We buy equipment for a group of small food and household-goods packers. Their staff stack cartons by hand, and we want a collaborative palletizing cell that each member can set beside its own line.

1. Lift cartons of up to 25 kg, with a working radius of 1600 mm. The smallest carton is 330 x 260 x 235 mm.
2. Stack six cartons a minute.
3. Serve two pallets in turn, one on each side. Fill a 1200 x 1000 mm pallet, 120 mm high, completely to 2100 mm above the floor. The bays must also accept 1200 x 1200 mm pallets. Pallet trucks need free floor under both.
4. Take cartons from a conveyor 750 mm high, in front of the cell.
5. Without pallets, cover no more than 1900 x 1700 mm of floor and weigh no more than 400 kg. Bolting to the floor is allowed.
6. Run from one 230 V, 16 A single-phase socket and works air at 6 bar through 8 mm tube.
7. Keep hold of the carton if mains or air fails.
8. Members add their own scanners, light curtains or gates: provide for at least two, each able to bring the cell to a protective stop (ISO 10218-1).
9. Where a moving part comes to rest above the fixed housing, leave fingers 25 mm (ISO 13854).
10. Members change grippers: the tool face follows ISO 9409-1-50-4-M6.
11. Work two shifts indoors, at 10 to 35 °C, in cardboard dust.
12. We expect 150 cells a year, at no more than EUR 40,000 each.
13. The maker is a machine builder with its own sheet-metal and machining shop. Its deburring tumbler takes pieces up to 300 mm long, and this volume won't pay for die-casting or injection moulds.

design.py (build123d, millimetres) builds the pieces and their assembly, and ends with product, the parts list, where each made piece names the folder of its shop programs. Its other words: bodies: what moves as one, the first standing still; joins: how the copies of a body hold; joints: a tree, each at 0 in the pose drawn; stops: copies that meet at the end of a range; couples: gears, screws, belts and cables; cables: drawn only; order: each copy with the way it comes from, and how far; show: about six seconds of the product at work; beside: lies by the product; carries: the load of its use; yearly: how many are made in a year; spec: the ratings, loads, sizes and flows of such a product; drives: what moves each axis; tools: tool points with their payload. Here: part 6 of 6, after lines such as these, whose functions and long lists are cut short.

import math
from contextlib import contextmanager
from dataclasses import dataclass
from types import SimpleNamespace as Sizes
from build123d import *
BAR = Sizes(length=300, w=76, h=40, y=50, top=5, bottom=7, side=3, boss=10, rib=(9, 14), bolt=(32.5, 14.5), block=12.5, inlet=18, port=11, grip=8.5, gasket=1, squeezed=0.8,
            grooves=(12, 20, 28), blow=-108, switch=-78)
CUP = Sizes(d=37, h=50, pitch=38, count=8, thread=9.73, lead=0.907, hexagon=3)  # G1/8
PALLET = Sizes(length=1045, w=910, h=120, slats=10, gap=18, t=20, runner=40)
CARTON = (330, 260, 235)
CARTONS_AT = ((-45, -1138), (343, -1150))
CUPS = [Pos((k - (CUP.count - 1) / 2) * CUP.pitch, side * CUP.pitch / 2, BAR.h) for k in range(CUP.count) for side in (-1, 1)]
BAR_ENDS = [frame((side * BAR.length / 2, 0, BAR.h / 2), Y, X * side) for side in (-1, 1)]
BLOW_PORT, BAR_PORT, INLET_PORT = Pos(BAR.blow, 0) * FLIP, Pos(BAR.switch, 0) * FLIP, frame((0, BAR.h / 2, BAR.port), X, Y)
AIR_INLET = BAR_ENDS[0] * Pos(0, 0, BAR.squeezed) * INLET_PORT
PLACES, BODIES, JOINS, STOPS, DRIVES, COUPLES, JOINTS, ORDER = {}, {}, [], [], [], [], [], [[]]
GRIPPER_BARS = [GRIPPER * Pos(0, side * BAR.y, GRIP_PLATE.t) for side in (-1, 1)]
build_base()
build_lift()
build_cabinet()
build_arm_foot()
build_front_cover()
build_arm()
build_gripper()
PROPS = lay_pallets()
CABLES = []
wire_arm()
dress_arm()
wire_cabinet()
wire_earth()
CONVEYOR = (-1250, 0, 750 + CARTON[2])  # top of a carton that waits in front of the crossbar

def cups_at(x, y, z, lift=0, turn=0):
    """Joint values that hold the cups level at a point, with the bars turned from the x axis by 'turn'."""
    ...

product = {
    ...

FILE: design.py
    # Rails
    #   230 V 16 A: mains cord, gland, isolator, breaker, terminals; its earth goes to the earth bar.
    #   Earth: from the bar to studs on cabinet, door, front cover and mast; base, roof well and middle panels by their screws on bare spots, the units by the galvanised back plate.
    #   230 V switched: from the terminals through the first pole of both contactors to the arm supply and the lift drive.
    #   48 V power, 42 A peak and 15 A over a cycle: arm supply, arm breaker C20, the second pole of both contactors, terminals with the brake chopper across them,
    #     energy chain, then from board to board: two cores of 6 mm2 on XT60 plugs (30 A, 60 A peak) as far as the elbow, of 2.5 mm2 on XT30 (15 A, 30 A peak) beyond.
    #   48 V safe, 1.4 A: brake supply, brake breaker C2, the third pole of both contactors, terminals, then two cores of the link cable. It alone feeds the joint brakes
    #     and each board's 12 V (gate drivers, 0.15 A) and 3.3 V (processor and encoders, 0.1 A); no bridge can feed it back.
    #   24 V, 9 A of 10: control supply, backup supply, never switched; controller, safety relay, contactor coils, screen, fan, lamps, valve, sensors, the brake supply,
    #     and the lift drive's logic and brakes. Without mains the battery keeps all these, and so the safe rail, for 15 minutes.
    #   3.6 V, 50 uA: lithium cell at the arm's foot, two leads to the base board's link plug, and on through the link cable to the read heads' backup pins only.
    # Loads and inputs
    #   Base, shoulder and elbow motors, 50, 50 and 36 A peak, 27 A at most over a cycle: bridge of a drive board 30, three orange leads of 4 mm2 to its MR60 plug
    #     (30 A, 60 A peak). The drive holds the mean of any 10 s under 30 A, and cuts back when the sensor under its bridge reads 100 C.
    #   Wrist and roll motors, 12.5 A peak and 5.3 A rated: bridge of a drive board 20, three orange leads of 0.75 mm2 to its motor plug.
    #   Joint brakes, 0.3 A each at the large joints and 0.16 at the wrist: safe rail, the board's brake switch, black lead. A 33 V clamp lets them bite within 30 ms.
    #   Joint encoders: the board's encoder plug, grey lead.
    #   Link cable, safe rail, 3.6 V and CAN: from the terminals to base, shoulder, elbow, wrist and roll, beside the power cores; a terminator ends it.
    #   Lift servo and its brake: lift drive, orange cable; its encoder: green cable. The lift drive hangs on the controller's EtherCAT.
    #   Screw brake, 1 A: the lift drive's safe brake output, black lead. Belt sensor: the lift drive's input. When the sensor loses the belt, or the servo its
    #     hanging load, the drive drops the screw brake, and the column stands within 35 mm.
    #   Limit sensors, the valve's two coils, pressure switch and the three sockets on the door's side: the controller's inputs and outputs, through the partition's grommets.
    #   The three sockets on the vent's side: two-channel inputs of the safety relay, for two scanners, light curtains or gates and an outside stop button.
    #     The arm has no safe force limit: people share its room only while these hold it in a protective stop (ISO 10218-1).
    #   Vacuum switches: the controller's inputs, through the chain and the outside conduit, beside the air tubes.
    #   Start button and lamps: their own ways of the terminals, and from there the controller. Reset button: its way, then the safety relay.
    #   Screen and fan: the 24 V ways. The screen's data: green Ethernet cable to the controller.
    #   Stop button: two channels to the safety relay. On this or any safety socket the relay tells the controller at once, which ramps all axes down and sets the brakes
    #     at rest; after 1 s the relay drops both contactors and the lift drive's safe torque off and brakes (stop category 1). Either contactor alone opens
    #     the power rail and the safe rail, so the gate drivers die and the brakes close whatever the processors do, also while a sinking arm charges the bus.
    #   Mains failure: the backup supply's contact starts the same ramp, on the energy that the motors give back.
    #   Release button: while it is held, one pole feeds the safe rail past the open contactors, and the other has the controller open the brake of the joint picked
    #     on the screen. The power rail stays dead, and the shorted windings let a loaded joint sink at 5 degrees a second at most.
    #   Air valve: the ejectors' side is open without power and the blow-off side shut, so the cups keep the carton through a stop or a mains failure. If the air
    #     fails, the ejectors' flaps and the blow-off valves keep the vacuum, and the pressure switch has the carton set down. To let go, both coils are fed:
    #     the ejectors stop, and 1 litre a second fills each bar and its cups in half a second.
    # The power plugs go through a hollow shaft first, and the flat link plug after them
    "cables": CABLES,
    "order": ORDER[0],
    "beside": PROPS,
    "show": [{"move": cups_at(*CONVEYOR), "seconds": 0.8},
             {"move": cups_at(*CARTONS_AT[0], PALLET.h + 3 * CARTON[2]), "seconds": 1.3},
             {"move": cups_at(*CARTONS_AT[0], PALLET.h + CARTON[2] + 1), "seconds": 1},
             {"move": cups_at(*CONVEYOR, lift=150), "seconds": 1.3},
             {"move": cups_at(CARTONS_AT[0][0], -CARTONS_AT[0][1], PALLET.h + 7 * CARTON[2], lift=420, turn=-90), "seconds": 2}],
    "spec": {
        "grams": 300000,
        "volts": 230,
        "watts": 3300,  # arm supply, lift servo and control supply at their full load
        "mates": [["Tool flange-1", "PCD 50"]],
        "flows": [{"of": "air", "bar": 6, "bore": 1.5,  # through a bar's ejector, from the push-in fitting to the end block
                   "in": tuple((bar * AIR_INLET).position),
                   "out": tuple((bar * BAR_ENDS[1] * Pos(0, 0, BAR.squeezed + BAR.block)).position)} for bar in GRIPPER_BARS]
                 + [{"of": "air", "bar": 1, "bore": 0.8,  # blow-off, from a bar's check valve through its chamber into a cup
                     "in": tuple((bar * BLOW_PORT).position),
                     "out": tuple((bar * CUPS[0] * Pos(0, 0, CUP.h - 5)).position)} for bar in GRIPPER_BARS],
    },
}
